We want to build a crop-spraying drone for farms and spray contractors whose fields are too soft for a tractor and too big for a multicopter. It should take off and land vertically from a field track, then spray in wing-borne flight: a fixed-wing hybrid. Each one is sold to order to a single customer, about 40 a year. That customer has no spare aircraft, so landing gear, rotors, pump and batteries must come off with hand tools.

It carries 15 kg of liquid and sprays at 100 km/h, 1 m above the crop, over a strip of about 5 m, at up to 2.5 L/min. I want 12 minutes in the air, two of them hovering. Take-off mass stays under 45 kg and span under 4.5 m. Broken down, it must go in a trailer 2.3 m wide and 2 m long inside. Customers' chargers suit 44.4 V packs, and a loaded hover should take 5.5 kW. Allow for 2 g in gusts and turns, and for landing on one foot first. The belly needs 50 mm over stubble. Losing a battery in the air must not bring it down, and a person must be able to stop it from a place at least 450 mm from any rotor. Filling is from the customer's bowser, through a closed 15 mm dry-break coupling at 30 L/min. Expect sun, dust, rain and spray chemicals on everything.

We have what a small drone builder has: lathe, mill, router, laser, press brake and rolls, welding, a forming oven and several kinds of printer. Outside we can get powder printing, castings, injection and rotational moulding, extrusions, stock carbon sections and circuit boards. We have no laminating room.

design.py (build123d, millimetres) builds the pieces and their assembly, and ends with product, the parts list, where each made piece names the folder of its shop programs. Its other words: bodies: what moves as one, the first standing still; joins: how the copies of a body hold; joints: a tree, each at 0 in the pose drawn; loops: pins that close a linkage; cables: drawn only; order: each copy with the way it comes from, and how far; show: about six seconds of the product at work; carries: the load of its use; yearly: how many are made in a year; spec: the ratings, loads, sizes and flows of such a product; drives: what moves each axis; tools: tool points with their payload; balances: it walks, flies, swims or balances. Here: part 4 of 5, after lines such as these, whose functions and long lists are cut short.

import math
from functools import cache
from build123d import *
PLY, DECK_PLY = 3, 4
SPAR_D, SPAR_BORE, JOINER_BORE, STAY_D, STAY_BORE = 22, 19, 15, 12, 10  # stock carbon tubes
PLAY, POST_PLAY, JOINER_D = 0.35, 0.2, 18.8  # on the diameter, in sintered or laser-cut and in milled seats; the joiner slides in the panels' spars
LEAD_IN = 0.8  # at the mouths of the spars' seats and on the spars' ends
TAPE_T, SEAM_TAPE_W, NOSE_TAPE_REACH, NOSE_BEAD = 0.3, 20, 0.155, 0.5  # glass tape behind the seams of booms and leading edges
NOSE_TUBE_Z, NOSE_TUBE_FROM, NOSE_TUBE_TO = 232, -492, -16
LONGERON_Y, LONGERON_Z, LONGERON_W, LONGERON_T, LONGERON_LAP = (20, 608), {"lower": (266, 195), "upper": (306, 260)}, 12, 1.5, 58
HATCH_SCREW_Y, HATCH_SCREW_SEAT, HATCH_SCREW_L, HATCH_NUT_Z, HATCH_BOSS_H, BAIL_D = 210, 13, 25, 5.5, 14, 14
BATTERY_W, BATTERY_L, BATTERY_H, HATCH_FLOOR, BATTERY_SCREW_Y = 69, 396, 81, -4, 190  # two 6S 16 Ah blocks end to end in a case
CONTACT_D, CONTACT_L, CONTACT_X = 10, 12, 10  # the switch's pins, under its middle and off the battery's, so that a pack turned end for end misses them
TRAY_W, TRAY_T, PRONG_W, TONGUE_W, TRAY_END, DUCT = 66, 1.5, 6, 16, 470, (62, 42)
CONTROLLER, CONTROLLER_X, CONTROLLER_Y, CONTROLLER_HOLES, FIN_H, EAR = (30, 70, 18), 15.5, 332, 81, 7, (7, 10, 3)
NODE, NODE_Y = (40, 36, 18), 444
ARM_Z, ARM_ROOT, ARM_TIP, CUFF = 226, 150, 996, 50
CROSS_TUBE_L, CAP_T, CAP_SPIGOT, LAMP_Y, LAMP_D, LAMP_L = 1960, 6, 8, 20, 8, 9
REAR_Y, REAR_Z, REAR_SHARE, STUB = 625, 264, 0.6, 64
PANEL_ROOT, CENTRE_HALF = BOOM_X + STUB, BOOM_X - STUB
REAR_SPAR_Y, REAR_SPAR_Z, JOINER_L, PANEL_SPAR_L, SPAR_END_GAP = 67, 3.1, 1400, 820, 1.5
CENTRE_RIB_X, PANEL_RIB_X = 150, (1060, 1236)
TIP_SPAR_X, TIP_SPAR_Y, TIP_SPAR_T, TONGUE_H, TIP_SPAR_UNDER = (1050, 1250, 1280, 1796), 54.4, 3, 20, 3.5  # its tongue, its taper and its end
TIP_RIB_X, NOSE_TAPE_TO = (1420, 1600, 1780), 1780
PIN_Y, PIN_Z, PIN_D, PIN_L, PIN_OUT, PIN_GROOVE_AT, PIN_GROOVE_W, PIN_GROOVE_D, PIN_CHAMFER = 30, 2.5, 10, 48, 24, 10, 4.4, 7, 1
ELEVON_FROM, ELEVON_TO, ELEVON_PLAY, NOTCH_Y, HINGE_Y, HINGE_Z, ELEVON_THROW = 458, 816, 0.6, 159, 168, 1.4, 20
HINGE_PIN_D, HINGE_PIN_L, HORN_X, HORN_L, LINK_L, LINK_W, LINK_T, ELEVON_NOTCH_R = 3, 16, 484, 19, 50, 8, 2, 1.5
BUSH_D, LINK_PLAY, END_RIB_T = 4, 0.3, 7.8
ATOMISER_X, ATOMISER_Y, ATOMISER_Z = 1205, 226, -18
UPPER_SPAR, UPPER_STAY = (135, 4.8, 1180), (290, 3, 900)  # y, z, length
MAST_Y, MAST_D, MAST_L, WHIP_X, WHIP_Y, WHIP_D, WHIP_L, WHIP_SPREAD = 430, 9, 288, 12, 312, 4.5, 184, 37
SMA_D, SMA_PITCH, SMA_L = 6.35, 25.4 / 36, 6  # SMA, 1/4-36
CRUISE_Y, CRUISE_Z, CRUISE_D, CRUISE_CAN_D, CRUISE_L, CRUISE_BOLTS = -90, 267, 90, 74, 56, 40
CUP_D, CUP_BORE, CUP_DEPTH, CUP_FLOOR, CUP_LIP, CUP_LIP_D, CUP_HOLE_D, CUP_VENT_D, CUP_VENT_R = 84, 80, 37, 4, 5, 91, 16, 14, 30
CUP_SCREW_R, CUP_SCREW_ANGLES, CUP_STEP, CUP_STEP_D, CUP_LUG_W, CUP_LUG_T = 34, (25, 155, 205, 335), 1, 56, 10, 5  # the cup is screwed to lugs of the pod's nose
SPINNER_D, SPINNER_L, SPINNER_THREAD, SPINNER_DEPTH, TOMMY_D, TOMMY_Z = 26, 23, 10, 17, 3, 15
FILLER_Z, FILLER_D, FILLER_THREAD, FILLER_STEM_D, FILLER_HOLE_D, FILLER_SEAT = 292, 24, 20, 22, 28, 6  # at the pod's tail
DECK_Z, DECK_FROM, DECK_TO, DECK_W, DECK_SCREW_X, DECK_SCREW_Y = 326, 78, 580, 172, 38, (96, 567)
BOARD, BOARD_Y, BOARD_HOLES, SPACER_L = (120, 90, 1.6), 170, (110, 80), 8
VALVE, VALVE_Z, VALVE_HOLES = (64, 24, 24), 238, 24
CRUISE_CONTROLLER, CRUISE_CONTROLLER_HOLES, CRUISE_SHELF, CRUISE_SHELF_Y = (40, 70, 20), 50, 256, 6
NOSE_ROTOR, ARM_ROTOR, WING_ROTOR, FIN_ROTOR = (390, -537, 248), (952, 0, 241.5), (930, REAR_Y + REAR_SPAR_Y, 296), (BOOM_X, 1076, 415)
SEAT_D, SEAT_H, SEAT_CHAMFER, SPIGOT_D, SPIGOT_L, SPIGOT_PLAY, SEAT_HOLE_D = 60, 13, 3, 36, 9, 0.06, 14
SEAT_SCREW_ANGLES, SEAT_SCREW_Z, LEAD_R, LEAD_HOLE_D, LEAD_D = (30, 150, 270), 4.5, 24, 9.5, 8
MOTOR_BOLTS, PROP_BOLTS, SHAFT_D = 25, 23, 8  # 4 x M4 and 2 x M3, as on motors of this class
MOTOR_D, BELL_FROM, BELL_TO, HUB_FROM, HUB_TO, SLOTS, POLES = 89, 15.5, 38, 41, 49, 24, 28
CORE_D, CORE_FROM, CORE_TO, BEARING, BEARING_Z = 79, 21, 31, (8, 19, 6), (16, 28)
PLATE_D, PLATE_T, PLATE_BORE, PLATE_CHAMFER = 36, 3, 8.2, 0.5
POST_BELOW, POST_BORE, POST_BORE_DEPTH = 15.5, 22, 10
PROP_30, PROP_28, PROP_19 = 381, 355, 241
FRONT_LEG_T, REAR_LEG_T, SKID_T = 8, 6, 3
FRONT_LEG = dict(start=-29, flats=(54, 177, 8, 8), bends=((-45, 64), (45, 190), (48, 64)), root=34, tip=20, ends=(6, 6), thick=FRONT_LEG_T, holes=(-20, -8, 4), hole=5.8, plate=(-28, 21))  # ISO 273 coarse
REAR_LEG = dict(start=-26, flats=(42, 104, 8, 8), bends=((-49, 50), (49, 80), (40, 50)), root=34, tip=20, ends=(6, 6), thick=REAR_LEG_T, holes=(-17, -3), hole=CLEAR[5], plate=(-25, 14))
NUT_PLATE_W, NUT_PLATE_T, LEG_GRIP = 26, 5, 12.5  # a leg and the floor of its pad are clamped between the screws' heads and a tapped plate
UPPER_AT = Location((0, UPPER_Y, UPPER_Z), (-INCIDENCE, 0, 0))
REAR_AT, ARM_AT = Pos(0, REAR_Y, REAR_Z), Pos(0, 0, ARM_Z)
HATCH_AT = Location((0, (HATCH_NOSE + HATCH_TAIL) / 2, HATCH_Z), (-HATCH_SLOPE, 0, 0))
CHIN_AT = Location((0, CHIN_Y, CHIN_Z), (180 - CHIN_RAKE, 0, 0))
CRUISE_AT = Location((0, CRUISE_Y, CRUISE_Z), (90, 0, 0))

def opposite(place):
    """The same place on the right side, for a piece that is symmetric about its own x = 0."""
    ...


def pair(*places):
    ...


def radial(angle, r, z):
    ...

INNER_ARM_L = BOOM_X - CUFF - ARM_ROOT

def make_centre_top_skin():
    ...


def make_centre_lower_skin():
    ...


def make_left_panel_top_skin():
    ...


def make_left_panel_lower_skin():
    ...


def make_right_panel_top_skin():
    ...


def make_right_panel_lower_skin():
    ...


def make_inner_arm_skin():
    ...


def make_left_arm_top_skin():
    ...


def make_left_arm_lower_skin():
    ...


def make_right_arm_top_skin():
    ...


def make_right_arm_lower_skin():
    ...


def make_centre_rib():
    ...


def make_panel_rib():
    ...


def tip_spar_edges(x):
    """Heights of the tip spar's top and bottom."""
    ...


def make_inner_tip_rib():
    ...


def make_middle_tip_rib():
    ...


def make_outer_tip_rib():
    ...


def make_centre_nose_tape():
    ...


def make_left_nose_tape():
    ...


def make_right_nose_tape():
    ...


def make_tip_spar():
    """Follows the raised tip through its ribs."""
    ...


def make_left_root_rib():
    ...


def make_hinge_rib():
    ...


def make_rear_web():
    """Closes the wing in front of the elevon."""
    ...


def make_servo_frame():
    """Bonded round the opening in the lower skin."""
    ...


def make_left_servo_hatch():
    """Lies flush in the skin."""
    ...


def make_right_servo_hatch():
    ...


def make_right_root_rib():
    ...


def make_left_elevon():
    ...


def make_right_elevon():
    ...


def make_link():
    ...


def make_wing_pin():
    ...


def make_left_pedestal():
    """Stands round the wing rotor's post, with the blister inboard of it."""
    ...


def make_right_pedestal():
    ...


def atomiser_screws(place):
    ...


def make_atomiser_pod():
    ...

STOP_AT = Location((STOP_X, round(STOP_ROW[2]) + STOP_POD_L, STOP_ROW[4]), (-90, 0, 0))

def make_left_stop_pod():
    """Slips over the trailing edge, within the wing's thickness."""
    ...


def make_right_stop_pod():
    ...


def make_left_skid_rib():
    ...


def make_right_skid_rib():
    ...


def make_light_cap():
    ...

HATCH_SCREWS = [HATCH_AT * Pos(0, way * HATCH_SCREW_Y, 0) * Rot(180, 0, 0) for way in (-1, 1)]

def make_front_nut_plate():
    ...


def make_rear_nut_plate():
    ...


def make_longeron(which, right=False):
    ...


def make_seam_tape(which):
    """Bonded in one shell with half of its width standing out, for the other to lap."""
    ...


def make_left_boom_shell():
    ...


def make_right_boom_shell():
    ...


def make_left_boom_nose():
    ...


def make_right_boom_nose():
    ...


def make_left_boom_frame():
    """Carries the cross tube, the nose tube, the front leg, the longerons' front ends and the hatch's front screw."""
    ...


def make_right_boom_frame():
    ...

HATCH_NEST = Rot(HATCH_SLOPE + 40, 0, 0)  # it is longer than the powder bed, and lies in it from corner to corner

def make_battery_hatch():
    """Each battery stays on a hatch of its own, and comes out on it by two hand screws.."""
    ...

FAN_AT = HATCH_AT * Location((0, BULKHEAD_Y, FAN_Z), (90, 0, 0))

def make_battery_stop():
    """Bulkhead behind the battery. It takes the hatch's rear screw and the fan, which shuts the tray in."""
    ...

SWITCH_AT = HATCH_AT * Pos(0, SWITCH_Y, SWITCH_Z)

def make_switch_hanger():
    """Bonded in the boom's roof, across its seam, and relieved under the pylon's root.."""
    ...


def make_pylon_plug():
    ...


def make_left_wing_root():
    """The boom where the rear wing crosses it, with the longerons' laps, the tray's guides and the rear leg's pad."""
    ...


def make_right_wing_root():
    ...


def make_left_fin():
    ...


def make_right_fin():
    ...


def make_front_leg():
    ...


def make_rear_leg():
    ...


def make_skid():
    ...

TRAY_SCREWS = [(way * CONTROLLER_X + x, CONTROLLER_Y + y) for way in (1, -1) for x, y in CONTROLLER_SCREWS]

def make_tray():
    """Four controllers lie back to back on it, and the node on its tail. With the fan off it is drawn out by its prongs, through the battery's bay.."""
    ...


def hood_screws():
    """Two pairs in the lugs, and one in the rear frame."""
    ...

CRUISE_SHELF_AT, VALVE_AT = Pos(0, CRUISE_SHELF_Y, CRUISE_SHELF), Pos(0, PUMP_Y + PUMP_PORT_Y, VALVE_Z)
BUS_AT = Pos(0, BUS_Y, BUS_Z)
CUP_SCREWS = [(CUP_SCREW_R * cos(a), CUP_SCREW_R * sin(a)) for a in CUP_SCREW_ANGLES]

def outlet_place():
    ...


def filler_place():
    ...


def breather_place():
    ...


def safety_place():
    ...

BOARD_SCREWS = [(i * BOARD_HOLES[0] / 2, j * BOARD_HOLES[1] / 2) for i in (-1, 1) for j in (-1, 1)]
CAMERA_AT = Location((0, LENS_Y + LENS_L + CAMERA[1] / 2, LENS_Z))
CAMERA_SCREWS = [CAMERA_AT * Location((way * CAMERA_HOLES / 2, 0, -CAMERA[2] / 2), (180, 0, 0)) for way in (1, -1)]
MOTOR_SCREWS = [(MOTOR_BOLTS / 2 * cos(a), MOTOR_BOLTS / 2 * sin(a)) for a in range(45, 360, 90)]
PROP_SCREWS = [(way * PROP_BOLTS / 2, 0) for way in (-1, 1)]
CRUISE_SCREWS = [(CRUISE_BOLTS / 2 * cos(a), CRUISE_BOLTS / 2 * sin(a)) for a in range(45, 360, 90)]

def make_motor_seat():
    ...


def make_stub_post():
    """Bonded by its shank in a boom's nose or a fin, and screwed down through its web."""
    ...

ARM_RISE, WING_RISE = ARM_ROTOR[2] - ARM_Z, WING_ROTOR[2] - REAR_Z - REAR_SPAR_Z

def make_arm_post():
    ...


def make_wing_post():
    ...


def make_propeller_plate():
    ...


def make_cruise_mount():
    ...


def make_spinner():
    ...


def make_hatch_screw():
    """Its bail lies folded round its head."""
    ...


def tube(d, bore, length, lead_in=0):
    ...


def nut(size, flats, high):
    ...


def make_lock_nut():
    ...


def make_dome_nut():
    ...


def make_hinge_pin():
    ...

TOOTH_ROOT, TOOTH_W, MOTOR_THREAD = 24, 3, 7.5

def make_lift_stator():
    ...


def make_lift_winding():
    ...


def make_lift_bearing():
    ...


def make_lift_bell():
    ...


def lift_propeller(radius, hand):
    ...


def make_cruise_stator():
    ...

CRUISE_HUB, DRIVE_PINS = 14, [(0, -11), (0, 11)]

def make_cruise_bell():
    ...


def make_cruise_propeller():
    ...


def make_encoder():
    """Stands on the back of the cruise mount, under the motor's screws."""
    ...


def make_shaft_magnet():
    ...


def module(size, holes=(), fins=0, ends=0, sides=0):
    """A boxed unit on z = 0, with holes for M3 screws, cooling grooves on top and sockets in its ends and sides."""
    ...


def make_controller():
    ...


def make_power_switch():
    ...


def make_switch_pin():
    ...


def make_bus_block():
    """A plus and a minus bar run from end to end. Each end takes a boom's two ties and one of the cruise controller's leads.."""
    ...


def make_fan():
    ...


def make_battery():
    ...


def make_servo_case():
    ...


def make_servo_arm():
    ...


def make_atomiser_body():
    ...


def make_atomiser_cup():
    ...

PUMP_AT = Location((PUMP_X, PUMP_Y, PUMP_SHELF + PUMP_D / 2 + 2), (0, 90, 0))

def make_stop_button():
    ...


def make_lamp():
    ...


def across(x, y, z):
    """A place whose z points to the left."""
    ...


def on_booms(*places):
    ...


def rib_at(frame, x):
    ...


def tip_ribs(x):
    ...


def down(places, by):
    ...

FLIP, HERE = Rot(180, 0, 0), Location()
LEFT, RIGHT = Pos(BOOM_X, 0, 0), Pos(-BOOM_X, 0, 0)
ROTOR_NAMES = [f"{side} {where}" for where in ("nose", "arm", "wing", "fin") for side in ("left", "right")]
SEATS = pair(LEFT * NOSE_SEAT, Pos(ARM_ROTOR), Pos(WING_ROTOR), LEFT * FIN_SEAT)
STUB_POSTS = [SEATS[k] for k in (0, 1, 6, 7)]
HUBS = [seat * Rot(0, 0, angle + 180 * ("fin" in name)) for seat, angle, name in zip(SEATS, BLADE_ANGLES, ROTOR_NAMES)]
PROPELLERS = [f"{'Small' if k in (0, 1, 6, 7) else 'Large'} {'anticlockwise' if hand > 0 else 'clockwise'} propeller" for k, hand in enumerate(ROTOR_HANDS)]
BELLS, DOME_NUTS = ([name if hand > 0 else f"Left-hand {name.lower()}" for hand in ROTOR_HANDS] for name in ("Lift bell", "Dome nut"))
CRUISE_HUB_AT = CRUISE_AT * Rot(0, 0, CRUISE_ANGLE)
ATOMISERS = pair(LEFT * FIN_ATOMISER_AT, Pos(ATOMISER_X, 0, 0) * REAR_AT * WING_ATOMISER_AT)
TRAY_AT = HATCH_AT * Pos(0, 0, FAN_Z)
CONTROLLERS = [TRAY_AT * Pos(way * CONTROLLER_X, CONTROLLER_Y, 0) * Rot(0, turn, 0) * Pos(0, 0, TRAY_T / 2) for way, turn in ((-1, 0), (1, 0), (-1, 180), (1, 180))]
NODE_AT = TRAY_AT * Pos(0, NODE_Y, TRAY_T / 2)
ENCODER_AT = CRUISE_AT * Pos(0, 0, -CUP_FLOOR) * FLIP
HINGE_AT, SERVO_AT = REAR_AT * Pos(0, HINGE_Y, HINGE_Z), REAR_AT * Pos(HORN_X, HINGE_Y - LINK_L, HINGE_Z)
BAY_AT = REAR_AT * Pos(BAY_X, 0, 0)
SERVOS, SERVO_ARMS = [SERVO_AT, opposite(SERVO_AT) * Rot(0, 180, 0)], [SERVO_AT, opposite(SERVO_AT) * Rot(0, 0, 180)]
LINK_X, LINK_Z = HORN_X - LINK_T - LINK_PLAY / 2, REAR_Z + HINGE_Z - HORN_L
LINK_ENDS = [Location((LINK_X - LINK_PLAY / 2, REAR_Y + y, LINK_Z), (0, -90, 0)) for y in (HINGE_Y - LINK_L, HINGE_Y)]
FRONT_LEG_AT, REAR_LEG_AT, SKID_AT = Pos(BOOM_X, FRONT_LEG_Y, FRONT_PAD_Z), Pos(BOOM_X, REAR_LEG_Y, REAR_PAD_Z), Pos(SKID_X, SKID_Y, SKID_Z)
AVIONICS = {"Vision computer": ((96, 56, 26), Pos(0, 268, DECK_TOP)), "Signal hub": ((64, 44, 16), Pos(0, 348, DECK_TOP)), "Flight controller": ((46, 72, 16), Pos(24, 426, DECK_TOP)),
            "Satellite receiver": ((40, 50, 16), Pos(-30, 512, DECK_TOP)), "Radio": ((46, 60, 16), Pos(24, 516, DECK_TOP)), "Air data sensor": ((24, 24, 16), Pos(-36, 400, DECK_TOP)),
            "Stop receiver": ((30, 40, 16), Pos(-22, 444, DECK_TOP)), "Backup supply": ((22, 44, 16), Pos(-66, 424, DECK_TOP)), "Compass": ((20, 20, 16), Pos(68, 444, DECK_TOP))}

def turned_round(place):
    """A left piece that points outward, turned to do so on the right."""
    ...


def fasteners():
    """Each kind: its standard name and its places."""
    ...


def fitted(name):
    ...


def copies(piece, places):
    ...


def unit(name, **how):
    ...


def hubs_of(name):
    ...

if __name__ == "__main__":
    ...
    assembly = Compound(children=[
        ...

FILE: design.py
        *copies(nut(3, 5.5, 2.4), [Pos(x, BOARD_Y + y, DECK_Z) * FLIP for x, y in BOARD_SCREWS]),  # Board nut
        unit("Vision computer", fins=14, ends=7),  # Vision computer-1
        unit("Flight controller", ends=3, sides=4),  # Flight controller-1
        unit("Signal hub", ends=5, sides=3),  # Signal hub-1
        unit("Satellite receiver", ends=3),  # Satellite receiver-1
        unit("Radio", fins=9, ends=3),  # Radio-1
        unit("Air data sensor", ends=1, sides=2),  # Air data sensor-1
        unit("Stop receiver", ends=2),  # Stop receiver-1
        unit("Backup supply", ends=1),  # Backup supply-1
        unit("Compass", ends=1),  # Compass-1
        VALVE_AT * module(VALVE, [(way * VALVE_HOLES / 2, 0) for way in (1, -1)], ends=1, sides=2),  # Metering valve-1
        CRUISE_SHELF_AT * module(CRUISE_CONTROLLER, [(0, way * CRUISE_CONTROLLER_HOLES / 2) for way in (1, -1)], fins=9, ends=3, sides=5),  # Cruise controller-1
        BUS_AT * make_bus_block(),  # Bus block-1
        ENCODER_AT * make_encoder(),  # Encoder-1
        CRUISE_HUB_AT * Pos(0, 0, -2) * make_shaft_magnet(),  # Shaft magnet-1
        CRUISE_AT * make_cruise_mount(),  # Cruise mount-1
        CRUISE_AT * make_cruise_stator(),  # Cruise stator-1
        CRUISE_HUB_AT * make_cruise_bell(),  # Cruise bell-1
        CRUISE_HUB_AT * make_cruise_propeller(),  # Cruise propeller-1
        CRUISE_HUB_AT * Pos(0, 0, CRUISE_L + CRUISE_HUB) * make_spinner(),  # Spinner-1
        across(-CROSS_TUBE_L / 2, 0, ARM_Z) * tube(SPAR_D, SPAR_BORE, CROSS_TUBE_L, LEAD_IN),  # Cross tube-1
        *copies(make_inner_arm_skin(), [Location((way * (ARM_ROOT + INNER_ARM_L / 2), 0, ARM_Z), (0, turn, 0)) for turn in (0, 180) for way in (1, -1)]),  # Inner arm skin
        ARM_AT * make_left_arm_top_skin(),  # Left arm top skin-1
        ARM_AT * make_left_arm_lower_skin(),  # Left arm lower skin-1
        ARM_AT * make_right_arm_top_skin(),  # Right arm top skin-1
        ARM_AT * make_right_arm_lower_skin(),  # Right arm lower skin-1
        ARM_AT * make_left_skid_rib(),  # Left skid rib-1
        ARM_AT * make_right_skid_rib(),  # Right skid rib-1
        *copies(make_arm_post(), pair(Pos(*ARM_ROTOR[:2], ARM_Z))),  # Arm post
        Pos(ARM_TIP, 0, ARM_Z) * make_light_cap(),  # Red cap-1
        Location((-ARM_TIP, 0, ARM_Z), (0, 180, 0)) * make_light_cap(),  # Green cap-1
        *copies(make_lamp(), pair(across(ARM_TIP - CAP_SPIGOT, LAMP_Y, ARM_Z))),  # Lamp
        *copies(make_skid(), turned_round(SKID_AT)),  # Skid
        *copies(make_left_boom_shell(), [LEFT, RIGHT]),  # Left boom shell
        *copies(make_right_boom_shell(), [LEFT, RIGHT]),  # Right boom shell
        LEFT * make_left_boom_nose(),  # Left boom nose-1
        RIGHT * make_right_boom_nose(),  # Right boom nose-1
        LEFT * make_left_boom_frame(),  # Left boom frame-1
        RIGHT * make_right_boom_frame(),  # Right boom frame-1
        LEFT * make_left_wing_root(),  # Left wing root-1
        RIGHT * make_right_wing_root(),  # Right wing root-1
        LEFT * make_left_fin(),  # Left fin-1
        RIGHT * make_right_fin(),  # Right fin-1
        *copies(tube(SPAR_D, SPAR_BORE, NOSE_TUBE_TO - NOSE_TUBE_FROM, LEAD_IN), on_booms(Location((0, NOSE_TUBE_TO, NOSE_TUBE_Z), (90, 0, 0)))),  # Nose tube
        *copies(make_longeron("lower"), [LEFT, RIGHT]),  # Left lower longeron
        *copies(make_longeron("upper"), [LEFT, RIGHT]),  # Left upper longeron
        *copies(make_longeron("lower", right=True), [LEFT, RIGHT]),  # Right lower longeron
        *copies(make_longeron("upper", right=True), [LEFT, RIGHT]),  # Right upper longeron
        *copies(make_seam_tape("top"), [LEFT, RIGHT]),  # Top seam tape
        *copies(make_seam_tape("keel"), [LEFT, RIGHT]),  # Keel seam tape
        *copies(make_stub_post(), STUB_POSTS),  # Stub post
        *copies(make_pylon_plug(), [LEFT, RIGHT]),  # Pylon plug
        *copies(make_battery_stop(), [LEFT, RIGHT]),  # Battery stop
        *copies(make_switch_hanger(), [LEFT, RIGHT]),  # Switch hanger
        *copies(make_battery_hatch(), [side * HATCH_NEST.inverse() for side in (LEFT, RIGHT)]),  # Battery hatch
        *copies(make_hatch_screw(), down(on_booms(*HATCH_SCREWS), HATCH_SCREW_SEAT)),  # Hatch screw
        *copies(nut(5, 8, 4.7), on_booms(*(HATCH_AT * Location((0, way * HATCH_SCREW_Y, HATCH_NUT_Z), (0, 0, 90)) for way in (-1, 1)))),  # Hatch nut
        *copies(make_battery(), on_booms(HATCH_AT * Pos(0, 0, HATCH_FLOOR))),  # Battery
        *copies(make_power_switch(), on_booms(SWITCH_AT)),  # Power switch
        *copies(make_switch_pin(), on_booms(*(SWITCH_AT * Pos(way * CONTACT_X, 0, 0) for way in (1, -1)))),  # Switch pin
        *copies(make_fan(), on_booms(FAN_AT)),  # Fan
        *copies(make_tray(), on_booms(TRAY_AT * Pos(0, 0, -TRAY_T / 2))),  # Tray
        *copies(make_controller(), on_booms(*CONTROLLERS)),  # Controller
        *copies(make_lock_nut(), on_booms(*(TRAY_AT * Pos(x, y, -TRAY_T / 2 - EAR[2]) * FLIP for x, y in TRAY_SCREWS))),  # Tray nut
        *copies(module(NODE, ends=3, sides=1), on_booms(NODE_AT)),  # Boom node
        *copies(make_front_nut_plate(), turned_round(FRONT_LEG_AT * Pos(0, 0, LEG_GRIP - FRONT_LEG_T))),  # Front nut plate
        *copies(make_rear_nut_plate(), turned_round(REAR_LEG_AT * Pos(0, 0, LEG_GRIP - REAR_LEG_T))),  # Rear nut plate
        *copies(make_front_leg(), turned_round(FRONT_LEG_AT)),  # Front leg
        *copies(make_rear_leg(), turned_round(REAR_LEG_AT)),  # Rear leg
        REAR_AT * make_centre_top_skin(),  # Centre top skin-1
        REAR_AT * make_centre_lower_skin(),  # Centre lower skin-1
        REAR_AT * make_centre_nose_tape(),  # Centre nose tape-1
        *copies(make_centre_rib(), [rib_at(REAR_AT, x - PLY / 2) for x in (CENTRE_RIB_X, -CENTRE_RIB_X)]),  # Centre rib
        REAR_AT * across(-JOINER_L / 2, REAR_SPAR_Y, REAR_SPAR_Z) * tube(JOINER_D, JOINER_BORE, JOINER_L, LEAD_IN),  # Joiner-1
        REAR_AT * make_left_panel_top_skin(),  # Left panel top skin-1
        REAR_AT * make_left_panel_lower_skin(),  # Left panel lower skin-1
        REAR_AT * make_right_panel_top_skin(),  # Right panel top skin-1
        REAR_AT * make_right_panel_lower_skin(),  # Right panel lower skin-1
        *copies(tube(SPAR_D, SPAR_BORE, PANEL_SPAR_L, LEAD_IN), pair(REAR_AT * across(PANEL_ROOT + SPAR_END_GAP, REAR_SPAR_Y, REAR_SPAR_Z))),  # Panel spar
        *copies(make_panel_rib(), [rib_at(REAR_AT, way * x - PLY / 2) for x in PANEL_RIB_X for way in (1, -1)]),  # Panel rib

        *copies(make_inner_tip_rib(), tip_ribs(TIP_RIB_X[0])),  # Inner tip rib
        *copies(make_middle_tip_rib(), tip_ribs(TIP_RIB_X[1])),  # Middle tip rib
        *copies(make_outer_tip_rib(), tip_ribs(TIP_RIB_X[2])),  # Outer tip rib
        REAR_AT * make_left_nose_tape(),  # Left nose tape-1
        REAR_AT * make_right_nose_tape(),  # Right nose tape-1
        REAR_AT * make_left_stop_pod(),  # Left stop pod-1
        REAR_AT * make_right_stop_pod(),  # Right stop pod-1
        *copies(make_stop_button(), pair(REAR_AT * STOP_AT)),  # Stop button
        *copies(make_tip_spar(), [REAR_AT * Pos(0, TIP_SPAR_Y, 0) * Rot(0, 0, turn) * Plane.XZ.offset(-TIP_SPAR_T / 2).location for turn in (0, 180)]),  # Tip spar
        REAR_AT * make_left_root_rib(),  # Left root rib-1
        REAR_AT * make_right_root_rib(),  # Right root rib-1
        *copies(make_hinge_rib(), pair(REAR_AT * Pos(ELEVON_TO + END_RIB_T / 2, 0, 0))),  # Hinge rib
        *copies(make_rear_web(), pair(REAR_AT * Location(((ELEVON_FROM + ELEVON_TO) / 2, NOTCH_Y, 0), (90, 0, 0)))),  # Rear web
        *copies(make_servo_frame(), pair(BAY_AT)),  # Servo frame
        BAY_AT * make_left_servo_hatch(),  # Left servo hatch-1
        opposite(BAY_AT) * make_right_servo_hatch(),  # Right servo hatch-1
        *copies(make_wing_pin(), pair(REAR_AT * Location((PANEL_ROOT + PIN_L - PIN_OUT, PIN_Y, PIN_Z), (0, -90, 0)))),  # Wing pin
        *copies(make_wing_post(), pair(Pos(*WING_ROTOR[:2], REAR_Z + REAR_SPAR_Z))),  # Wing post
        Pos(WING_ROTOR[0], 0, 0) * REAR_AT * make_left_pedestal(),  # Left pedestal-1
        Pos(-WING_ROTOR[0], 0, 0) * REAR_AT * make_right_pedestal(),  # Right pedestal-1
        *copies(make_atomiser_pod(), pair(Pos(ATOMISER_X, 0, 0) * REAR_AT)),  # Atomiser pod
        HINGE_AT * make_left_elevon(),  # Left elevon-1
        HINGE_AT * make_right_elevon(),  # Right elevon-1
        *copies(make_hinge_pin(), pair(*(HINGE_AT * across(x, 0, 0) for x in (PANEL_ROOT + 1, ELEVON_TO + 7 - HINGE_PIN_L)))),  # Hinge pin
        *copies(make_servo_case(), SERVOS),  # Servo case
        *copies(make_servo_arm(), SERVO_ARMS),  # Servo arm
        *copies(make_link(), [Plane.YZ.offset(x).location * Pos(REAR_Y + HINGE_Y - LINK_L / 2, LINK_Z, 0) for x in (LINK_X, -LINK_X - LINK_T)]),  # Link
        *copies(tube(BUSH_D, 3.1, LINK_T + LINK_PLAY), down(pair(*LINK_ENDS), -LINK_T - LINK_PLAY)),  # Link bush
        *copies(make_atomiser_body(), ATOMISERS),  # Atomiser body
        *copies(make_atomiser_cup(), ATOMISERS),  # Atomiser cup
        *copies(make_motor_seat(), SEATS),  # Motor seat
        *copies(tube(LEAD_HOLE_D - 0.1, LEAD_D + 0.4, SEAT_H), [seat * Pos(0, LEAD_R, 0) for seat in SEATS]),  # Lead grommet
        *copies(make_lift_stator(), SEATS),  # Lift stator
        *copies(make_lift_winding(), SEATS),  # Lift winding
        *copies(make_lift_bearing(), [seat * Pos(0, 0, z) for seat in SEATS for z in BEARING_Z]),  # Lift bearing
        *copies(make_lift_bell(), hubs_of("Lift bell")),  # Lift bell
        *copies(make_lift_bell(), hubs_of("Left-hand lift bell")),  # Left-hand lift bell
        *copies(lift_propeller(PROP_28, 1), hubs_of("Small anticlockwise propeller")),  # Small anticlockwise propeller
        *copies(lift_propeller(PROP_28, -1), hubs_of("Small clockwise propeller")),  # Small clockwise propeller
        *copies(lift_propeller(PROP_30, 1), hubs_of("Large anticlockwise propeller")),  # Large anticlockwise propeller
        *copies(lift_propeller(PROP_30, -1), hubs_of("Large clockwise propeller")),  # Large clockwise propeller
        *copies(make_propeller_plate(), down(HUBS, HUB_TO)),  # Propeller plate
        *copies(make_dome_nut(), down(hubs_of("Dome nut"), HUB_TO + PLATE_T)),  # Dome nut
        *copies(make_dome_nut(), down(hubs_of("Left-hand dome nut"), HUB_TO + PLATE_T)),  # Left-hand dome nut
        *fitted("Motor screw"),  # Motor screw
        *fitted("Seat screw"),  # Seat screw
        *fitted("Post insert"),  # Post insert
        *fitted("Post screw"),  # Post screw
        *fitted("Propeller screw"),  # Propeller screw
        *fitted("Cruise screw"),  # Cruise screw
        *fitted("Cup screw"),  # Cup screw
        *fitted("Tray screw"),  # Tray screw
        *fitted("Fan insert"),  # Fan insert
        *fitted("Fan screw"),  # Fan screw
        *fitted("Switch insert"),  # Switch insert
        *fitted("Switch screw"),  # Switch screw
        *fitted("Leg screw"),  # Leg screw
        *fitted("Bay insert"),  # Bay insert
        *fitted("Bay screw"),  # Bay screw
        *fitted("Hood insert"),  # Hood insert
        *fitted("Hood screw"),  # Hood screw
        *fitted("Skid insert"),  # Skid insert
        *fitted("Skid screw"),  # Skid screw
        *fitted("Cap insert"),  # Cap insert
        *fitted("Cap screw"),  # Cap screw
        *fitted("Battery screw"),  # Battery screw
        *fitted("Atomiser screw"),  # Atomiser screw
        *fitted("Pin insert"),  # Pin insert
        *fitted("Pin screw"),  # Pin screw
        *fitted("Horn insert"),  # Horn insert
        *fitted("Link screw"),  # Link screw
        *fitted("Wing insert"),  # Wing insert
        *fitted("Pod bolt"),  # Pod bolt
        *fitted("Pylon bolt"),  # Pylon bolt
        *fitted("Seam insert"),  # Seam insert
        *fitted("Seam screw"),  # Seam screw
        *fitted("Cowl insert"),  # Cowl insert
        *fitted("Cowl screw"),  # Cowl screw
        *fitted("Camera screw"),  # Camera screw
        *fitted("Pod insert"),  # Pod insert
        *fitted("Shelf insert"),  # Shelf insert
        *fitted("Shelf screw"),  # Shelf screw
        *fitted("Valve screw"),  # Valve screw
        *fitted("Chin screw"),  # Chin screw
        *fitted("Deck screw"),  # Deck screw
        *fitted("Pump screw"),  # Pump screw
        *fitted("Board screw"),  # Board screw
    ])


# ---------------------------------------------------------------- the product
def made(material, finish, *names, **more):
    return {name: {"folder": name.lower().replace(" ", "_"), "material": material, "finish": finish, **more} for name in names}


def bought(what, finish, grams, material="ABS", threads=()):
    return {"bought": what, "finish": finish, "material": material, "grams": grams, **({"threads": list(threads)} if threads else {})}


def thread(d, start, end, male=False, pitch=None, **more):
    return {"male": male, "d": d, "pitch": pitch or {3: 0.5, 4: 0.7, 5: 0.8, 8: 1.25, 10: 1.5}[d], "from": list(start), "to": list(end), **more}


def tapped(d, holes, z, depth):
    return [thread(d, (x, y, z), (x, y, z + depth)) for x, y in holes]


def radial_threads(d, places, start, end):
    return [thread(d, (place * Pos(0, 0, start)).position, (place * Pos(0, 0, end)).position) for place in places]


def post_threads(rise):
    return radial_threads(3, [radial(angle, 0, rise + SEAT_SCREW_Z) for angle in SEAT_SCREW_ANGLES], SPIGOT_D / 2, POST_BORE / 2)


def spar(d, bore, length):
    return bought(f"carbon tube {d} x {bore} x {length}", "black plastic", round(1.55e-3 * math.pi / 4 * (d * d - bore * bore) * length), "carbon fibre")


def both(*names):
    return [f"{side} {name}" for name in names for side in ("Left", "Right")]


def n(name, *numbers):
    return [f"{name}-{k}" for k in numbers]


def every(name):
    return n(name, *range(1, len(fasteners()[name][1]) + 1))


def axis_of(place):
    return [round(v, 5) + 0.0 for v in Plane(place).z_dir]


def point(place):
    return [round(v, 3) for v in place.position]


CARBON, ANODISED, BLACK, SILVER, ALLOY = "#1d1d1f paint", "#17181a paint", "black plastic", "aluminium", "aluminium 6061-T6"
LIFT_MOTOR, CRUISE_MOTOR = "outrunner motor 89 mm 24N28P 100 rpm/V 44.4 V, 32 A continuous, 55 A 2400 W peak, with two 698-2RS bearings", "outrunner motor 200 rpm/V 44.4 V, 80 A continuous, 100 A 4400 W peak"
SERVO_UNIT, ATOMISER_UNIT = "digital wing servo 15 mm 7.4 V 3.2 N m", "brushless motor 24 V 12 W with atomiser cup, check valve, potted 3 kV supply, insulated induction ring, bleeder and wick"
PUMP_UNIT = "brushless gear motor 24 V 40 W with peristaltic pump head 3 L/min, FKM tube"
SWITCH_UNIT = "solid-state anti-spark switch 60 V 300 A with floating 10 mm blind-mate pins, main fuse, ideal diode, current sensor, and bus bars behind them, plus and minus each cast in solid epoxy, with a fuse for each outlet"
PIECES = {
    **made("ASA", CARBON, "Upper top skin", "Upper lower skin", "Centre top skin", "Centre lower skin", "Inner arm skin", "Belly", "Hood",
           *both("panel top skin", "panel lower skin", "arm top skin", "arm lower skin", "boom shell")),
    **made("PA12", CARBON, "Pod nose", "Saddle", "Pitot holder", "Atomiser pod", "Battery hatch", "Chin hatch",
           *both("bullet", "boom nose", "boom frame", "wing root", "fin", "pedestal", "elevon", "servo hatch", "stop pod")),
    **made("PA12", "dark grey plastic", "Antenna block", "Rear frame", "Bridge", "Head frame", "Pylon plug", "Battery stop", "Switch hanger", "Hinge rib", "Servo frame",
           *both("pod mount", "pylon mount", "skid rib", "root rib", "front lug", "rear lug")),
    **made("PA12", "#cfd1d4 paint", "Cowl"),
    **made("PETG", "#d8281e plastic", "Red cap", folder="light_cap"),
    **made("PETG", "#1e7a3c plastic", "Green cap", folder="light_cap"),
    **made("fabric", "#d0342c fabric", "Red streamer", folder="streamer"),
    **made("fabric", "#f0a020 fabric", "Orange streamer", folder="streamer"),
    **made("plywood", "plywood", "Inner upper rib", "Outer upper rib", "Centre rib", "Panel rib", "Inner tip rib", "Middle tip rib", "Outer tip rib", "Front cradle", "Rear cradle", "Deck"),
    **made("ASA", BLACK, "Rear web"),
    **made("aluminium 7075-T6", CARBON, "Front leg", "Rear leg", "Skid"),
    **made("aluminium 7075-T6", SILVER, "Tip spar"),
    **made("aluminium 7075-T6", CARBON, "Front nut plate", threads=tapped(5, [(x, 0) for x in FRONT_LEG["holes"]], 0, NUT_PLATE_T)),
    **made("aluminium 7075-T6", CARBON, "Rear nut plate", threads=tapped(5, [(x, 0) for x in REAR_LEG["holes"]], 0, NUT_PLATE_T)),
    **made("aluminium 5052-H32", SILVER, "Tray", "Link"),
    **made(ALLOY, SILVER, "Motor seat", "Propeller plate", "Wing pin"),
    **made(ALLOY, SILVER, "Cruise mount", threads=tapped(3, CUP_SCREWS, -CUP_FLOOR, CUP_FLOOR + CUP_STEP)),
    **made(ALLOY, SILVER, "Spinner", threads=[thread(SPINNER_THREAD, (0, 0, 0), (0, 0, SPINNER_DEPTH - 4))]),
    **made(ALLOY, CARBON, "Arm post", threads=post_threads(ARM_RISE)),
    **made(ALLOY, CARBON, "Wing post", threads=post_threads(WING_RISE)),
    **made(ALLOY, SILVER, "Stub post", threads=post_threads(0)),
    **made("acrylic", "clear", "Window"),
    **made("HDPE", "white plastic", "Tank"),
    **made("FR4", "green plastic", "Power board"),
    "Upper spar": spar(SPAR_D, SPAR_BORE, UPPER_SPAR[2]), "Upper stay": spar(STAY_D, STAY_BORE, UPPER_STAY[2]), "Cross tube": spar(SPAR_D, SPAR_BORE, CROSS_TUBE_L),
    "Nose tube": spar(SPAR_D, SPAR_BORE, NOSE_TUBE_TO - NOSE_TUBE_FROM), "Joiner": spar(JOINER_D, JOINER_BORE, JOINER_L), "Panel spar": spar(SPAR_D, SPAR_BORE, PANEL_SPAR_L),
    **{name: bought(f"pultruded carbon strip {LONGERON_W} x {LONGERON_T} x 595", BLACK, 16.5, "carbon fibre") for name in both("lower longeron", "upper longeron")},
    **{name: bought(f"bias-cut glass tape {width} x {TAPE_T} x {length}, laid in epoxy", "#d9dcc8 plastic", round(1.7e-3 * width * TAPE_T * length), "glass fibre")
       for name, width, length in (("Upper nose tape", 25, 1280), ("Centre nose tape", 17, 644), ("Left nose tape", 17, 1320), ("Right nose tape", 17, 1320), ("Top seam tape", 20, 620), ("Keel seam tape", 20, 276))},
    "Lift stator": bought(LIFT_MOTOR, SILVER, 150, "aluminium", tapped(4, MOTOR_SCREWS, SEAT_H, MOTOR_THREAD)),
    "Lift winding": bought(LIFT_MOTOR, "copper", 85, "copper"),
    "Lift bearing": bought(LIFT_MOTOR, "steel", 7, "bearing steel 100Cr6"),
    **{name: bought(LIFT_MOTOR, ANODISED, 135, "aluminium", [*tapped(3, PROP_SCREWS, HUB_FROM, -6.4), thread(SHAFT_D, (0, 0, HUB_TO + PLATE_T + 8.5), (0, 0, HUB_TO), True, **hand)])
       for name, hand in (("Lift bell", {}), ("Left-hand lift bell", {"left": True}))},
    "Left-hand dome nut": bought("dome nut M8 left-hand thread", "stainless steel", 11, "stainless steel 304", [thread(SHAFT_D, (0, 0, 0), (0, 0, 9.6), left=True)]),
    "Lead grommet": bought("sleeve grommet for a 9.5 mm hole, 13 long", "black rubber", 0.2, "rubber EPDM"), "Link bush": bought("brass spacer 4 x 3.1 x 2.3", "brass", 0.1, "brass C360"),
    **{f"{size} {hand} propeller": bought(f"carbon propeller {inches}, three blades, {hand}", "#26282c plastic", grams, "carbon fibre")
       for size, inches, grams in (("Small", "28 x 9.2", 105), ("Large", "30 x 10.5", 125)) for hand in ("clockwise", "anticlockwise")},
    "Cruise stator": bought(CRUISE_MOTOR, "steel", 330, "steel", tapped(4, CRUISE_SCREWS, 0, 7)),
    "Cruise bell": bought(CRUISE_MOTOR, SILVER, 250, "aluminium", [thread(SPINNER_THREAD, (0, 0, CRUISE_L + CRUISE_HUB + 10), (0, 0, CRUISE_L + CRUISE_HUB - 3), True)]),
    "Cruise propeller": bought("carbon propeller 19 x 14, two blades", BLACK, 70, "carbon fibre"),
    "Encoder": bought("absolute magnetic encoder 5 V in a sealed aluminium case", ANODISED, 16, "aluminium"), "Shaft magnet": bought("encoder magnet 6 x 2.5, magnetised across", "nickel", 0.5, "steel"),
    "Controller": bought("brushless motor controller 12S 120 A, CAN, coated, on a finned heat sink", ANODISED, 56, "aluminium"),
    "Cruise controller": bought("brushless motor controller 12S 150 A, CAN, encoder input and position hold, potted", ANODISED, 90, "aluminium"),
    "Bus block": bought("two-pole distribution block 60 V 300 A, copper bus bars, keyed sockets, one branch fused 100 A, sealed", BLACK, 85, "PBT-GF30 V0"),
    "Battery": bought("lithium polymer battery 12S 44.4 V 16 Ah 25C in a hard case with an M4 insert in each end cap, protection board, thermistor and 300 A blind-mate sockets", "#2a4f8f plastic", 3800,
                      threads=tapped(4, [(0, -BATTERY_SCREW_Y), (0, BATTERY_SCREW_Y)], 0, 8)),
    "Power switch": bought(SWITCH_UNIT, "#b3261e plastic", 146, "aluminium"), "Switch pin": bought(SWITCH_UNIT, "brass", 7, "brass C360"),
    "Boom node": bought("potted CAN node 44.4 V with converters for 7.4 V 6 A and 24 V 2 A", BLACK, 42), "Fan": bought("fan 60 x 15, 24 V 2 W, 11 L/s, 80 Pa, IP55", BLACK, 45),
    "Hatch screw": bought("captive screw M5 x 25 with folding bail and ratchet washer", "blackened steel", 7, "stainless steel 304", [thread(5, (0, 0, -HATCH_SCREW_L), (0, 0, -HATCH_SCREW_SEAT), True)]),
    "Hatch nut": {"bought": "ISO4032 M5", "finish": "stainless steel"}, "Hood bush": bought("flanged bush 6 x 4.2, flange 12", "blackened steel", 0.6, "stainless steel 304"),
    "Stop button": bought("latching stop button 12 mm, normally closed, IP67", "#c0281e plastic", 8),
    "Servo case": bought(SERVO_UNIT, ANODISED, 42, "aluminium"),
    "Servo arm": bought(SERVO_UNIT, SILVER, 3, "aluminium", [thread(3, (0, 0, -HORN_L), (4, 0, -HORN_L))]),
    "Atomiser body": bought(ATOMISER_UNIT, "grey plastic", 100, "aluminium", threads=radial_threads(4, atomiser_screws(HERE), -3, -10)),
    "Atomiser cup": bought(ATOMISER_UNIT, "grey plastic", 6),
    "Pump body": bought(PUMP_UNIT, BLACK, 300), "Pump rotor": bought(PUMP_UNIT, "white plastic", 25),
    "Metering valve": bought("solenoid valve 24 V 4 W with flow meter, earthing electrode and four 4 mm outlets", "grey plastic", 80),
    "Filler socket": bought("spin-weld tank socket M20 x 1.5", "white plastic", 4, "HDPE", [thread(FILLER_THREAD, (0, 0, FILLER_SEAT), (0, 0, -7), pitch=1.5)]),
    "Filler": bought("dry-break coupling 15 mm on a stem M20 x 1.5, with strainer and FKM seals", BLACK, 36, "PA6-GF30", [thread(FILLER_THREAD, (0, 0, -6), (0, 0, FILLER_SEAT), True, 1.5)]),
    "Filler seal": bought("closed-cell EPDM foam sleeve 32 x 22 x 14", "black foam", 1, "foam"),
    "Breather": bought("spin-weld breather valve 12 mm, opens both ways at 0.02 bar, for 8 x 6 mm tube", "grey plastic", 5, "HDPE"),
    "Safety valve": bought("spin-weld safety valve 20 mm with FKM seat, opens at 0.03 bar", "grey plastic", 9, "HDPE"),
    "Tank strap": bought("polyester webbing strap 20 mm with cam buckle and two stainless stirrups, 1 kN", "black fabric", 24, "fabric"),
    "Tank outlet": bought("spin-weld tank outlet 12 mm, for 6 mm tube", "grey plastic", 6, "HDPE"),
    "Drain valve": bought("spin-weld flush drain valve 10 mm with FKM seat", "white plastic", 6, "HDPE"),
    "Vision computer": bought("vision computer 12 V 15 W with fan and three camera inputs", ANODISED, 160, "aluminium"),
    "Flight controller": bought("flight controller 5 V 3 W, two inertial units and two supply inlets", "#3a3f47 plastic", 75),
    "Signal hub": bought("distribution board in a case, 24 V, 5 V and CAN, 16 sockets, each with a resettable fuse", BLACK, 40), "Satellite receiver": bought("RTK satellite receiver 5 V 1 W", "grey plastic", 30),
    "Radio": bought("telemetry radio 5 V 6 W, two antennas", ANODISED, 70, "aluminium"), "Air data sensor": bought("airspeed sensor and barometer 5 V, pitot and static ports", "grey plastic", 12),
    "Stop receiver": bought("radio stop receiver 5 V 1 W with a normally closed relay", "#c0281e plastic", 20), "Compass": bought("three-axis compass 5 V, CAN", "grey plastic", 8),
    "Backup supply": bought("potted converter 44.4 V to 5 V 3 A", BLACK, 22),
    "Camera": bought("machine vision camera 12 V 3 W with 54 mm lens", "#16263f plastic", 190, "aluminium", threads=radial_threads(3, [CAMERA_AT.inverse() * place for place in CAMERA_SCREWS], 0, -6)),
    "Side camera": bought("dome camera 22 mm 5 V 1 W", "#39424e plastic", 12), "Range finder": bought("lidar range finder 5 V 1 W", BLACK, 22),
    "Mast": bought(f"satellite mast antenna {MAST_L} mm on a spring foot, SMA plug", BLACK, 24, threads=[thread(SMA_D, (0, 0, 0), (0, 0, SMA_L), pitch=SMA_PITCH)]),
    "Whip": bought("whip antenna 868 MHz, SMA plug", "white plastic", 8, threads=[thread(SMA_D, (0, 0, 0), (0, 0, SMA_L), pitch=SMA_PITCH)]),
    "Antenna socket": bought("SMA bulkhead jack, angled, for 2.5 mm coaxial cable", "brass", 3, "brass C360", [thread(SMA_D, (0, 0, SMA_L), (0, 0, 0), True, SMA_PITCH)]),
    "Pitot tube": bought("pitot-static tube 4 mm", SILVER, 3, "aluminium"), "Lamp": bought("navigation LED 0.25 W with driver for 44.4 V", "white plastic", 2),
    "Pitot cover": bought("rubber cap with tab, for a 4 mm pitot tube", "#d0342c rubber", 1, "rubber EPDM"), "Tray nut": {"bought": "ISO10511 M3"},
    "Board spacer": bought("nylon spacer 6 x 3.2 x 8", "white plastic", 0.2, "PA6"), "Board nut": {"bought": "ISO4032 M3"},
    "Dome nut": {"bought": "DIN1587 M8", "finish": "stainless steel"}, "Hinge pin": {"bought": f"ISO2338 {HINGE_PIN_D}x{HINGE_PIN_L}"},
    **{name: {"bought": what, **({} if "INSERT" in what else {"finish": "blackened steel" if name == "Cowl screw" else "stainless steel"})} for name, (what, _) in fasteners().items()},
}

# Screws have a nylon patch; no liquid threadlocker is used, as it cracks ASA
# The skins grow in the sun and the spars don't: each wing is bonded to its spars at one place, the upper wing at the pod and a panel at its post, and its other ribs slide
# The airframe is bonded in a jig that holds the pod's nose, the booms' pads and the eight motor posts while the epoxy cures
BODIES, JOINTS, DRIVES, JOINS, LOOPS = {"frame": []}, [], [], [], []


def join(how, host, *others):
    JOINS.extend([host, other, how] for other in others)


def driven(name, moving, place, by, rated, peak, speed, **more):
    BODIES[name] = moving
    JOINTS.append({"name": name, "type": "hinge", "on": "frame", "moves": name, "at": point(place), "axis": axis_of(place), **more})
    DRIVES.append({"joint": name, "by": by, "rated": rated, "peak": peak, "speed": speed})


def put(what, way=None, travel=60):
    what = [what] if isinstance(what, str) else list(what)
    return {"put": what, **({"from": list(way), "travel": travel} if way else {})}


def fit(name, *numbers):
    """Steps that bring fasteners in along their axes, those of one direction together."""
    what, places = fasteners()[name]
    ways = {}
    for k in numbers or range(1, len(places) + 1):
        ways.setdefault(tuple(axis_of(places[k - 1])), []).append(f"{name}-{k}")
    return [put(names, way, int(what.split("x")[1]) + 2) for way, names in ways.items()]


def along(way, travel):
    return [round(v * travel, 3) for v in way]


def off_the_tip(x, way):
    """The moves that take a rib off the tip spar."""
    stops = [(at, sum(tip_spar_edges(at)) / 2) for at in (x, *range(x + 20, TIP_SPAR_X[-1] + 40, 60))]
    return [[way * (b[0] - a[0]), 0, round(b[1] - a[1], 2)] for a, b in zip(stops, stops[1:])]


def group(name, *steps):
    return {"group": name, "steps": list(steps)}


def nth(kinds, k):
    return f"{kinds[k]}-{kinds[:k + 1].count(kinds[k])}"


UP, DOWN, AFT, FORE, PORT, STARBOARD = (0, 0, 1), (0, 0, -1), (0, 1, 0), (0, -1, 0), (1, 0, 0), (-1, 0, 0)
WING_UP, WING_DOWN, WING_FORE = axis_of(UPPER_AT), axis_of(UPPER_AT * FLIP), axis_of(UPPER_AT * Rot(90, 0, 0))
BAY_UP, BAY_DOWN, BAY_FORE, BAY_AFT = (axis_of(HATCH_AT * Rot(turn, 0, 0)) for turn in (0, 180, 90, -90))
RPM = 6
SIDES = (("Left", 1, PORT, STARBOARD), ("Right", 2, STARBOARD, PORT))

LIFT_STEPS, PROPELLER_STEPS = [], []
for k, (name, seat) in enumerate(zip(ROTOR_NAMES, SEATS)):
    i, up, under = k + 1, axis_of(seat), axis_of(seat * FLIP)
    motor = [f"Lift stator-{i}", f"Lift winding-{i}", *n("Lift bearing", 2 * i - 1, 2 * i), nth(BELLS, k)]
    driven(f"{name} rotor", [motor[-1], nth(PROPELLERS, k), f"Propeller plate-{i}", nth(DOME_NUTS, k), *n("Propeller screw", 2 * i - 1, 2 * i)], seat, [motor[0], motor[-1]], 3, 5.2, 3600 * RPM)
    join("glue", f"Motor seat-{i}", f"Lead grommet-{i}")
    LIFT_STEPS += [group(f"{name} motor", put(motor), put(f"Motor seat-{i}", under, 20), put(f"Lead grommet-{i}", under, 15), *fit("Motor screw", *range(4 * i - 3, 4 * i + 1))),
                   put(f"@{name} motor", up, 30), *fit("Seat screw", *range(3 * i - 2, 3 * i + 1))]
    PROPELLER_STEPS += [put(nth(PROPELLERS, k), up, 25), put(f"Propeller plate-{i}", up, 15), *fit("Propeller screw", 2 * i - 1, 2 * i), put(nth(DOME_NUTS, k), up, 12)]
# Its tip clears the ground by 26 only: it runs in flight, and its controller holds it level by the encoder for take-off and landing. It gives 67 N at 32 m/s and 7600 rpm
driven("cruise propeller", ["Cruise bell-1", "Cruise propeller-1", "Spinner-1", "Shaft magnet-1"], CRUISE_AT, ["Cruise stator-1", "Cruise bell-1"], 3.7, 4.6, 8000 * RPM)
driven("pump", ["Pump rotor-1"], PUMP_AT, ["Pump body-1", "Pump rotor-1"], 0.45, 0.8, 600 * RPM)
ATOMISER_NAMES = [f"{side} {where} atomiser" for where in ("fin", "wing") for side in ("left", "right")]
for i, (name, place) in enumerate(zip(ATOMISER_NAMES, ATOMISERS), 1):
    driven(name, [f"Atomiser cup-{i}"], place, [f"Atomiser body-{i}", f"Atomiser cup-{i}"], 0.006, 0.015, 12000 * RPM)

BOOM_GROUPS, ARM_STEPS, PANEL_STEPS, TRAY_STEPS, BATTERY_STEPS = [], [], [], [], []
for side, i, out, inward in SIDES:
    own, low, way = lambda name: f"{side} {name}-1", side.lower(), out[0]
    shells, skins, arm = [f"Right boom shell-{i}", f"Left boom shell-{i}"], [own("panel lower skin"), own("panel top skin")], [own("arm lower skin"), own("arm top skin")]
    inner_skins, ribs, end_ribs = n("Inner arm skin", i, i + 2), n("Panel rib", i, i + 2), [own("root rib"), f"Hinge rib-{i}"]
    longerons = [[f"{hand} {which} longeron-{i}" for which in LONGERON_Z] for hand in ("Right", "Left")]
    tapes, tip, controllers = [f"Top seam tape-{i}", f"Keel seam tape-{i}"], [f"{where} tip rib-{i}" for where in ("Inner", "Middle", "Outer")], n("Controller", *range(i, 9, 2))

    servo, hinge = (across(way * HORN_X, REAR_Y + y, REAR_Z + HINGE_Z) for y in (HINGE_Y - LINK_L, HINGE_Y))
    driven(f"{low} servo", [f"Servo arm-{i}", f"Link bush-{i}", f"Link screw-{i}"], servo, [f"Servo case-{i}", f"Servo arm-{i}"], 2, 3.2, 400, range=[-ELEVON_THROW, ELEVON_THROW])
    BODIES.update({f"{low} link": [f"Link-{i}"], f"{low} elevon": [own("elevon"), f"Horn insert-{i}", f"Link bush-{i + 2}", f"Link screw-{i + 2}"]})
    JOINTS += [{"name": f"{low} link", "type": "hinge", "on": f"{low} servo", "moves": f"{low} link", "at": [way * LINK_X, servo.position.Y, LINK_Z], "axis": PORT},
               {"name": f"{low} elevon", "type": "hinge", "on": "frame", "moves": f"{low} elevon", "at": point(hinge), "axis": PORT}]
    LOOPS.append({"between": [f"{low} link", f"{low} elevon"], "at": [way * LINK_X, hinge.position.Y, LINK_Z], "axis": PORT})

    for shell, strips in zip(shells, longerons):
        join("glue", shell, own("boom nose"), own("boom frame"), own("wing root"), f"Battery stop-{i}", f"Pylon plug-{i}", f"Switch hanger-{i}", *strips, *tapes)
        join("glue", own("boom frame"), *strips)
        join("glue", own("wing root"), *strips)
    join("glue", *shells)
    join("glue", own("boom frame"), f"Nose tube-{i}", "Cross tube-1", *inner_skins, *arm)
    join("glue", own("boom nose"), f"Nose tube-{i}", f"Stub post-{i}")
    join("glue", f"Tray-{i}", f"Boom node-{i}")  # foam tape
    join("glue", own("wing root"), own("fin"), "Joiner-1", "Centre top skin-1", "Centre lower skin-1")
    join("glue", own("fin"), f"Stub post-{i + 2}")
    join("glue", own("fin"), f"Orange streamer-{i}")  # taped on, and pulled off before flight
    join("glue", own("boom frame"), f"Hatch nut-{i}")  # the nuts are set in silicone
    join("glue", f"Battery stop-{i}", f"Hatch nut-{i + 2}")
    join("press", own("boom nose"), *n("Post insert", i, i + 4))
    join("press", own("fin"), *n("Post insert", i + 2, i + 6))
    join("press", own("wing root"), f"Pin insert-{i}")
    join("press", f"Battery stop-{i}", *n("Fan insert", *range(i, 9, 2)))
    join("press", f"Switch hanger-{i}", *n("Switch insert", i, i + 2))
    join("press", f"Pylon plug-{i}", f"Wing insert-{i + 2}")
    BOOM_GROUPS += [
        group(f"{low} tray", put(f"Tray-{i}"), put([*controllers[:2], f"Boom node-{i}"], BAY_UP, 25), put(controllers[2:], BAY_DOWN, 25), *fit("Tray screw", *range(i, 9, 2)),
              put(n("Tray nut", *range(i, 9, 2)), BAY_DOWN, 20)),
        group(f"{low} battery stop", put(f"Battery stop-{i}"), put(f"Hatch nut-{i + 2}", BAY_FORE, 20), *fit("Fan insert", *range(i, 9, 2))),
        group(f"{low} switch hanger", put(f"Switch hanger-{i}"), *fit("Switch insert", i, i + 2)),
        group(f"{low} boom's right half", put(shells[0]), put(longerons[0], PORT, 50), put(tapes, PORT, 30)),
        group(f"{low} boom's left half", put(shells[1]), put(longerons[1], STARBOARD, 50)),
        group(f"{low} boom", put(own("boom frame")), put(f"Hatch nut-{i}", BAY_AFT, 20), put(f"Nose tube-{i}", FORE, 110), put(own("boom nose"), FORE, 110),
              *fit("Post insert", i, i + 4), put(f"Stub post-{i}", axis_of(SEATS[i - 1]), 30), *fit("Post screw", i, i + 4),
              put(f"@{low} boom's right half", STARBOARD, 70), put(f"@{low} battery stop", PORT, 90), put(f"@{low} switch hanger", PORT, 70), put(f"Pylon plug-{i}", PORT, 30),
              *fit("Wing insert", i + 2), put(own("wing root"), PORT, 130), put(f"@{low} boom's left half", PORT, 70), *fit("Pin insert", i),
              put(own("fin"), AFT, 30), *fit("Post insert", i + 2, i + 6), put(f"Stub post-{i + 2}", axis_of(SEATS[i + 5]), 30), *fit("Post screw", i + 2, i + 6),
              put([f"Front nut plate-{i}", f"Rear nut plate-{i}"], inward, 60))]
    TRAY_STEPS += [{"put": [f"@{low} tray"], "path": [along(BAY_FORE, 300), along(BAY_DOWN, 100)]}, {"put": [f"Fan-{i}"], "path": [along(BAY_FORE, 40), along(BAY_DOWN, 110)]},
                   *fit("Fan screw", *range(i, 9, 2)), put([f"Power switch-{i}", *n("Switch pin", i, i + 2)], BAY_DOWN, 130), *fit("Switch screw", i, i + 2)]

    cap = "Red cap-1" if way > 0 else "Green cap-1"
    for half in arm:
        join("glue", half, own("skid rib"), f"Arm post-{i}", cap)
    join("glue", *arm)
    join("glue", *inner_skins)
    join("glue", "Pod nose-1", *inner_skins)
    join("glue", "Cross tube-1", own("skid rib"), f"Arm post-{i}")
    join("glue", cap, f"Lamp-{i}")
    join("press", cap, f"Cap insert-{i}")
    join("press", own("skid rib"), *n("Skid insert", i, i + 2))
    ARM_STEPS += [group(f"{low} light", put(cap), put(f"Lamp-{i}", inward, 15), *fit("Cap insert", i)), put(own("skid rib"), out, 200), *fit("Skid insert", i, i + 2), put(f"Arm post-{i}", out, 60),
                  put(arm[0], DOWN, 30), put(arm[1], UP, 40), put(f"@{low} light", out, 30), *fit("Cap screw", i), put(f"Skid-{i}", DOWN, 20), *fit("Skid screw", i, i + 2)]

    for half in skins:
        join("glue", half, *end_ribs, f"Rear web-{i}", f"Wing post-{i}", *ribs, *tip, own("nose tape"), own("stop pod"))
    join("glue", *skins)
    join("glue", f"Panel spar-{i}", f"Wing post-{i}", f"Tip spar-{i}")
    join("glue", own("stop pod"), f"Stop button-{i}")
    join("glue", end_ribs[0], f"Wing pin-{i}", f"Hinge pin-{i}", f"Rear web-{i}")
    join("glue", end_ribs[1], f"Hinge pin-{i + 2}", f"Rear web-{i}")
    join("glue", f"Servo frame-{i}", skins[0])
    join("glue", own("servo hatch"), f"Servo case-{i}")
    join("press", f"Servo frame-{i}", *n("Bay insert", i, i + 2))
    join("glue", skins[0], f"Atomiser pod-{i}")
    join("glue", skins[1], own("pedestal"))
    join("press", own("elevon"), f"Horn insert-{i}")
    PANEL_STEPS += [
        group(f"{low} elevon", put(own("elevon")), *fit("Horn insert", i)),
        group(f"{low} servo frame", put(f"Servo frame-{i}"), *fit("Bay insert", i, i + 2)),
        group(f"{low} servo", put(own("servo hatch")), put([f"Servo case-{i}", f"Servo arm-{i}"], UP, 25)),
        group(f"{low} panel", put(f"Panel spar-{i}"), put(end_ribs[0], inward, 40), put(f"Wing pin-{i}", inward, 30), put(end_ribs[1], out, 470), put(f"Rear web-{i}", UP, 30),
              put(f"@{low} elevon", AFT, 60), put(f"Hinge pin-{i}", inward, 20), put(f"Hinge pin-{i + 2}", out, 20), put(f"Wing post-{i}", out, 370), put(ribs[0], out, 220), put(ribs[1], out, 50),
              put(f"Tip spar-{i}", out, 230), *({"put": [rib], "path": off_the_tip(x, way)} for rib, x in zip(tip, TIP_RIB_X)),
              put(skins[0], DOWN, 40), put(f"@{low} servo frame", UP, 40), put(own("nose tape"), UP, 40), put(skins[1], UP, 60), put(own("pedestal"), UP, 40), put(f"Atomiser pod-{i}", DOWN, 30),
              put(own("stop pod"), AFT, 70), put(f"Stop button-{i}", AFT, 25),
              put(f"@{low} servo", DOWN, 30), *fit("Bay screw", i, i + 2), put(f"Link-{i}", inward, 10), put(n("Link bush", i, i + 2), inward, 10), *fit("Link screw", i, i + 2)),
        put(f"@{low} panel", out, 270), *fit("Pin screw", i)]

    BATTERY_STEPS += [group(f"{low} battery", put(f"Battery hatch-{i}"), put(f"Battery-{i}", BAY_UP, 30), *fit("Battery screw", i, i + 2)),
                      put(f"@{low} battery", BAY_DOWN, 105), put(n("Hatch screw", i, i + 2), BAY_DOWN, 35)]

UPPER_FRAME = [f"{name}-1" for name in both("pod mount", "pylon mount")] + n("Inner upper rib", 1, 2)
LUGS = [f"{name}-1" for name in both("front lug", "rear lug")]

DECK_UNITS = [f"{name}-1" for name in AVIONICS]
for half in ("Upper top skin-1", "Upper lower skin-1"):
    join("glue", half, *UPPER_FRAME, *n("Outer upper rib", 1, 2), "Antenna block-1", "Upper nose tape-1")
join("glue", "Upper lower skin-1", "Upper top skin-1", "Left bullet-1", "Right bullet-1", "Saddle-1", "Pitot holder-1")
join("glue", "Upper spar-1", *UPPER_FRAME[:2])
join("glue", "Upper stay-1", *UPPER_FRAME[:2], "Antenna block-1")
join("glue", "Left bullet-1", "Side camera-1")
join("glue", "Right bullet-1", "Side camera-2")
join("glue", "Pitot holder-1", "Pitot tube-1")
join("press", "Pitot cover-1", "Pitot tube-1")
join("glue", "Pitot cover-1", "Red streamer-1")
join("glue", "Antenna block-1", *n("Antenna socket", 1, 2, 3))
for part in (*n("Centre rib", 1, 2), "Centre nose tape-1"):
    join("glue", part, "Centre top skin-1", "Centre lower skin-1")
join("glue", "Joiner-1", *n("Centre rib", 1, 2))
join("glue", "Centre top skin-1", "Centre lower skin-1")
join("glue", "Pod nose-1", "Cross tube-1", "Cruise mount-1", "Range finder-1", "Belly-1")
join("glue", "Cruise bell-1", "Shaft magnet-1")
join("glue", "Belly-1", "Front cradle-1", "Rear cradle-1", "Rear frame-1", *LUGS)
join("glue", "Hood-1", "Bridge-1", "Head frame-1", *n("Hood bush", *range(1, 7)))
join("glue", "Deck-1", *DECK_UNITS)  # foam tape
join("glue", "Cowl-1", "Window-1")
join("rests", "Tank-1", "Front cradle-1", "Rear cradle-1")
for strap, host in zip(n("Tank strap", 1, 2), ("Front cradle-1", "Rear cradle-1")):
    join("tie", strap, host, "Tank-1")
join("weld", "Tank-1", "Filler socket-1", "Breather-1", "Safety valve-1", "Tank outlet-1", "Drain valve-1")  # by spinning
join("glue", "Filler-1", "Filler seal-1")
join("press", "Pod nose-1", *every("Seam insert"), *every("Shelf insert"), *n("Pod insert", 1, 2, 7, 8, 9, 10))
join("press", "Chin hatch-1", *n("Pod insert", 5, 6))
join("press", "Rear frame-1", *n("Pod insert", 3, 4), *n("Hood insert", 5, 6))
for lug, insert_name in zip(LUGS, every("Hood insert")):
    join("press", lug, insert_name)
join("press", "Bridge-1", *n("Wing insert", 1, 2))
join("press", "Head frame-1", *every("Cowl insert"))

ORDER = [
    put("Pod nose-1"), *fit("Seam insert"), *fit("Shelf insert"), *fit("Pod insert", 1, 2, 7, 8, 9, 10),
    group("cruise drive", put("Cruise mount-1"), put(["Cruise stator-1", "Cruise bell-1"], FORE, 50), put("Shaft magnet-1", AFT, 10), put("Encoder-1", AFT, 15), *fit("Cruise screw")),
    put("@cruise drive", FORE, 55), put(every("Cup screw"), AFT, 120), put("Range finder-1", axis_of(CHIN_AT), 30),
    {"put": ["Bus block-1"], "path": [along(UP, 40), along(AFT, 70), along(UP, 130)]}, *fit("Shelf screw", 3, 4),
    put("Cruise controller-1", UP, 60), *fit("Shelf screw", 1, 2), put("Cross tube-1", PORT, 1160),
    group("belly", put("Belly-1"), put(["Front cradle-1", "Rear cradle-1", "Rear frame-1", *LUGS], UP, 200), *fit("Pod insert", 3, 4), *fit("Hood insert")), put("@belly", DOWN, 260),
    group("tank", put("Tank-1"), put("Drain valve-1", DOWN, 15),
          *(put(name, axis_of(place), 15) for name, place in (("Tank outlet-1", outlet_place()), ("Filler socket-1", filler_place()), ("Breather-1", breather_place()), ("Safety valve-1", safety_place())))),
    put("@tank", UP, 250), {"put": n("Tank strap", 1, 2), "in_place": "tied"},
    group("deck", put("Deck-1"), put(DECK_UNITS, UP, 30), put(n("Board spacer", 1, 2, 3, 4), UP, 10), put("Power board-1", UP, 20),
          *fit("Board screw"), put(n("Board nut", 1, 2, 3, 4), DOWN, 10)),
    put("@deck", UP, 90), *fit("Deck screw"),
    group("bridge", put("Bridge-1"), *fit("Wing insert", 1, 2)), group("head", put("Head frame-1"), *fit("Cowl insert"), put("Camera-1", UP, 20), *fit("Camera screw")),
    group("hood", put("Hood-1"), put("@bridge", DOWN, 170), {"put": ["@head"], "path": [[0, 60, -2.3], [0, 0, 40]]},
          *(put(f"Hood bush-{k}", axis_of(place), 10) for k, place in enumerate(hood_screws(), 1))),
    put("@hood", UP, 150), *fit("Seam screw"), *fit("Hood screw"), group("filler", put("Filler-1"), put("Filler seal-1", axis_of(filler_place()), 40)), put("@filler", axis_of(filler_place()), 125),
    put("Metering valve-1", DOWN, 150), *fit("Valve screw"),
    group("pump", put("Chin hatch-1"), *fit("Pod insert", 5, 6), put(["Pump body-1", "Pump rotor-1"], UP, 30), *fit("Pump screw")), put("@pump", DOWN, 110), *fit("Chin screw"),
    *BOOM_GROUPS, put("@left boom", PORT, 680), put("Joiner-1", STARBOARD, 400), put("Centre rib-1", STARBOARD, 860), put("Centre rib-2", STARBOARD, 560), put("@right boom", STARBOARD, 680),
    put("Centre lower skin-1", DOWN, 30), put("Centre nose tape-1", UP, 30), put("Centre top skin-1", UP, 30), put(n("Inner arm skin", 3, 4), DOWN, 30), put(n("Inner arm skin", 1, 2), UP, 30),
    put([*n("Front leg", 1, 2), *n("Rear leg", 1, 2)], DOWN, 20), *fit("Leg screw"), *ARM_STEPS, *PANEL_STEPS,
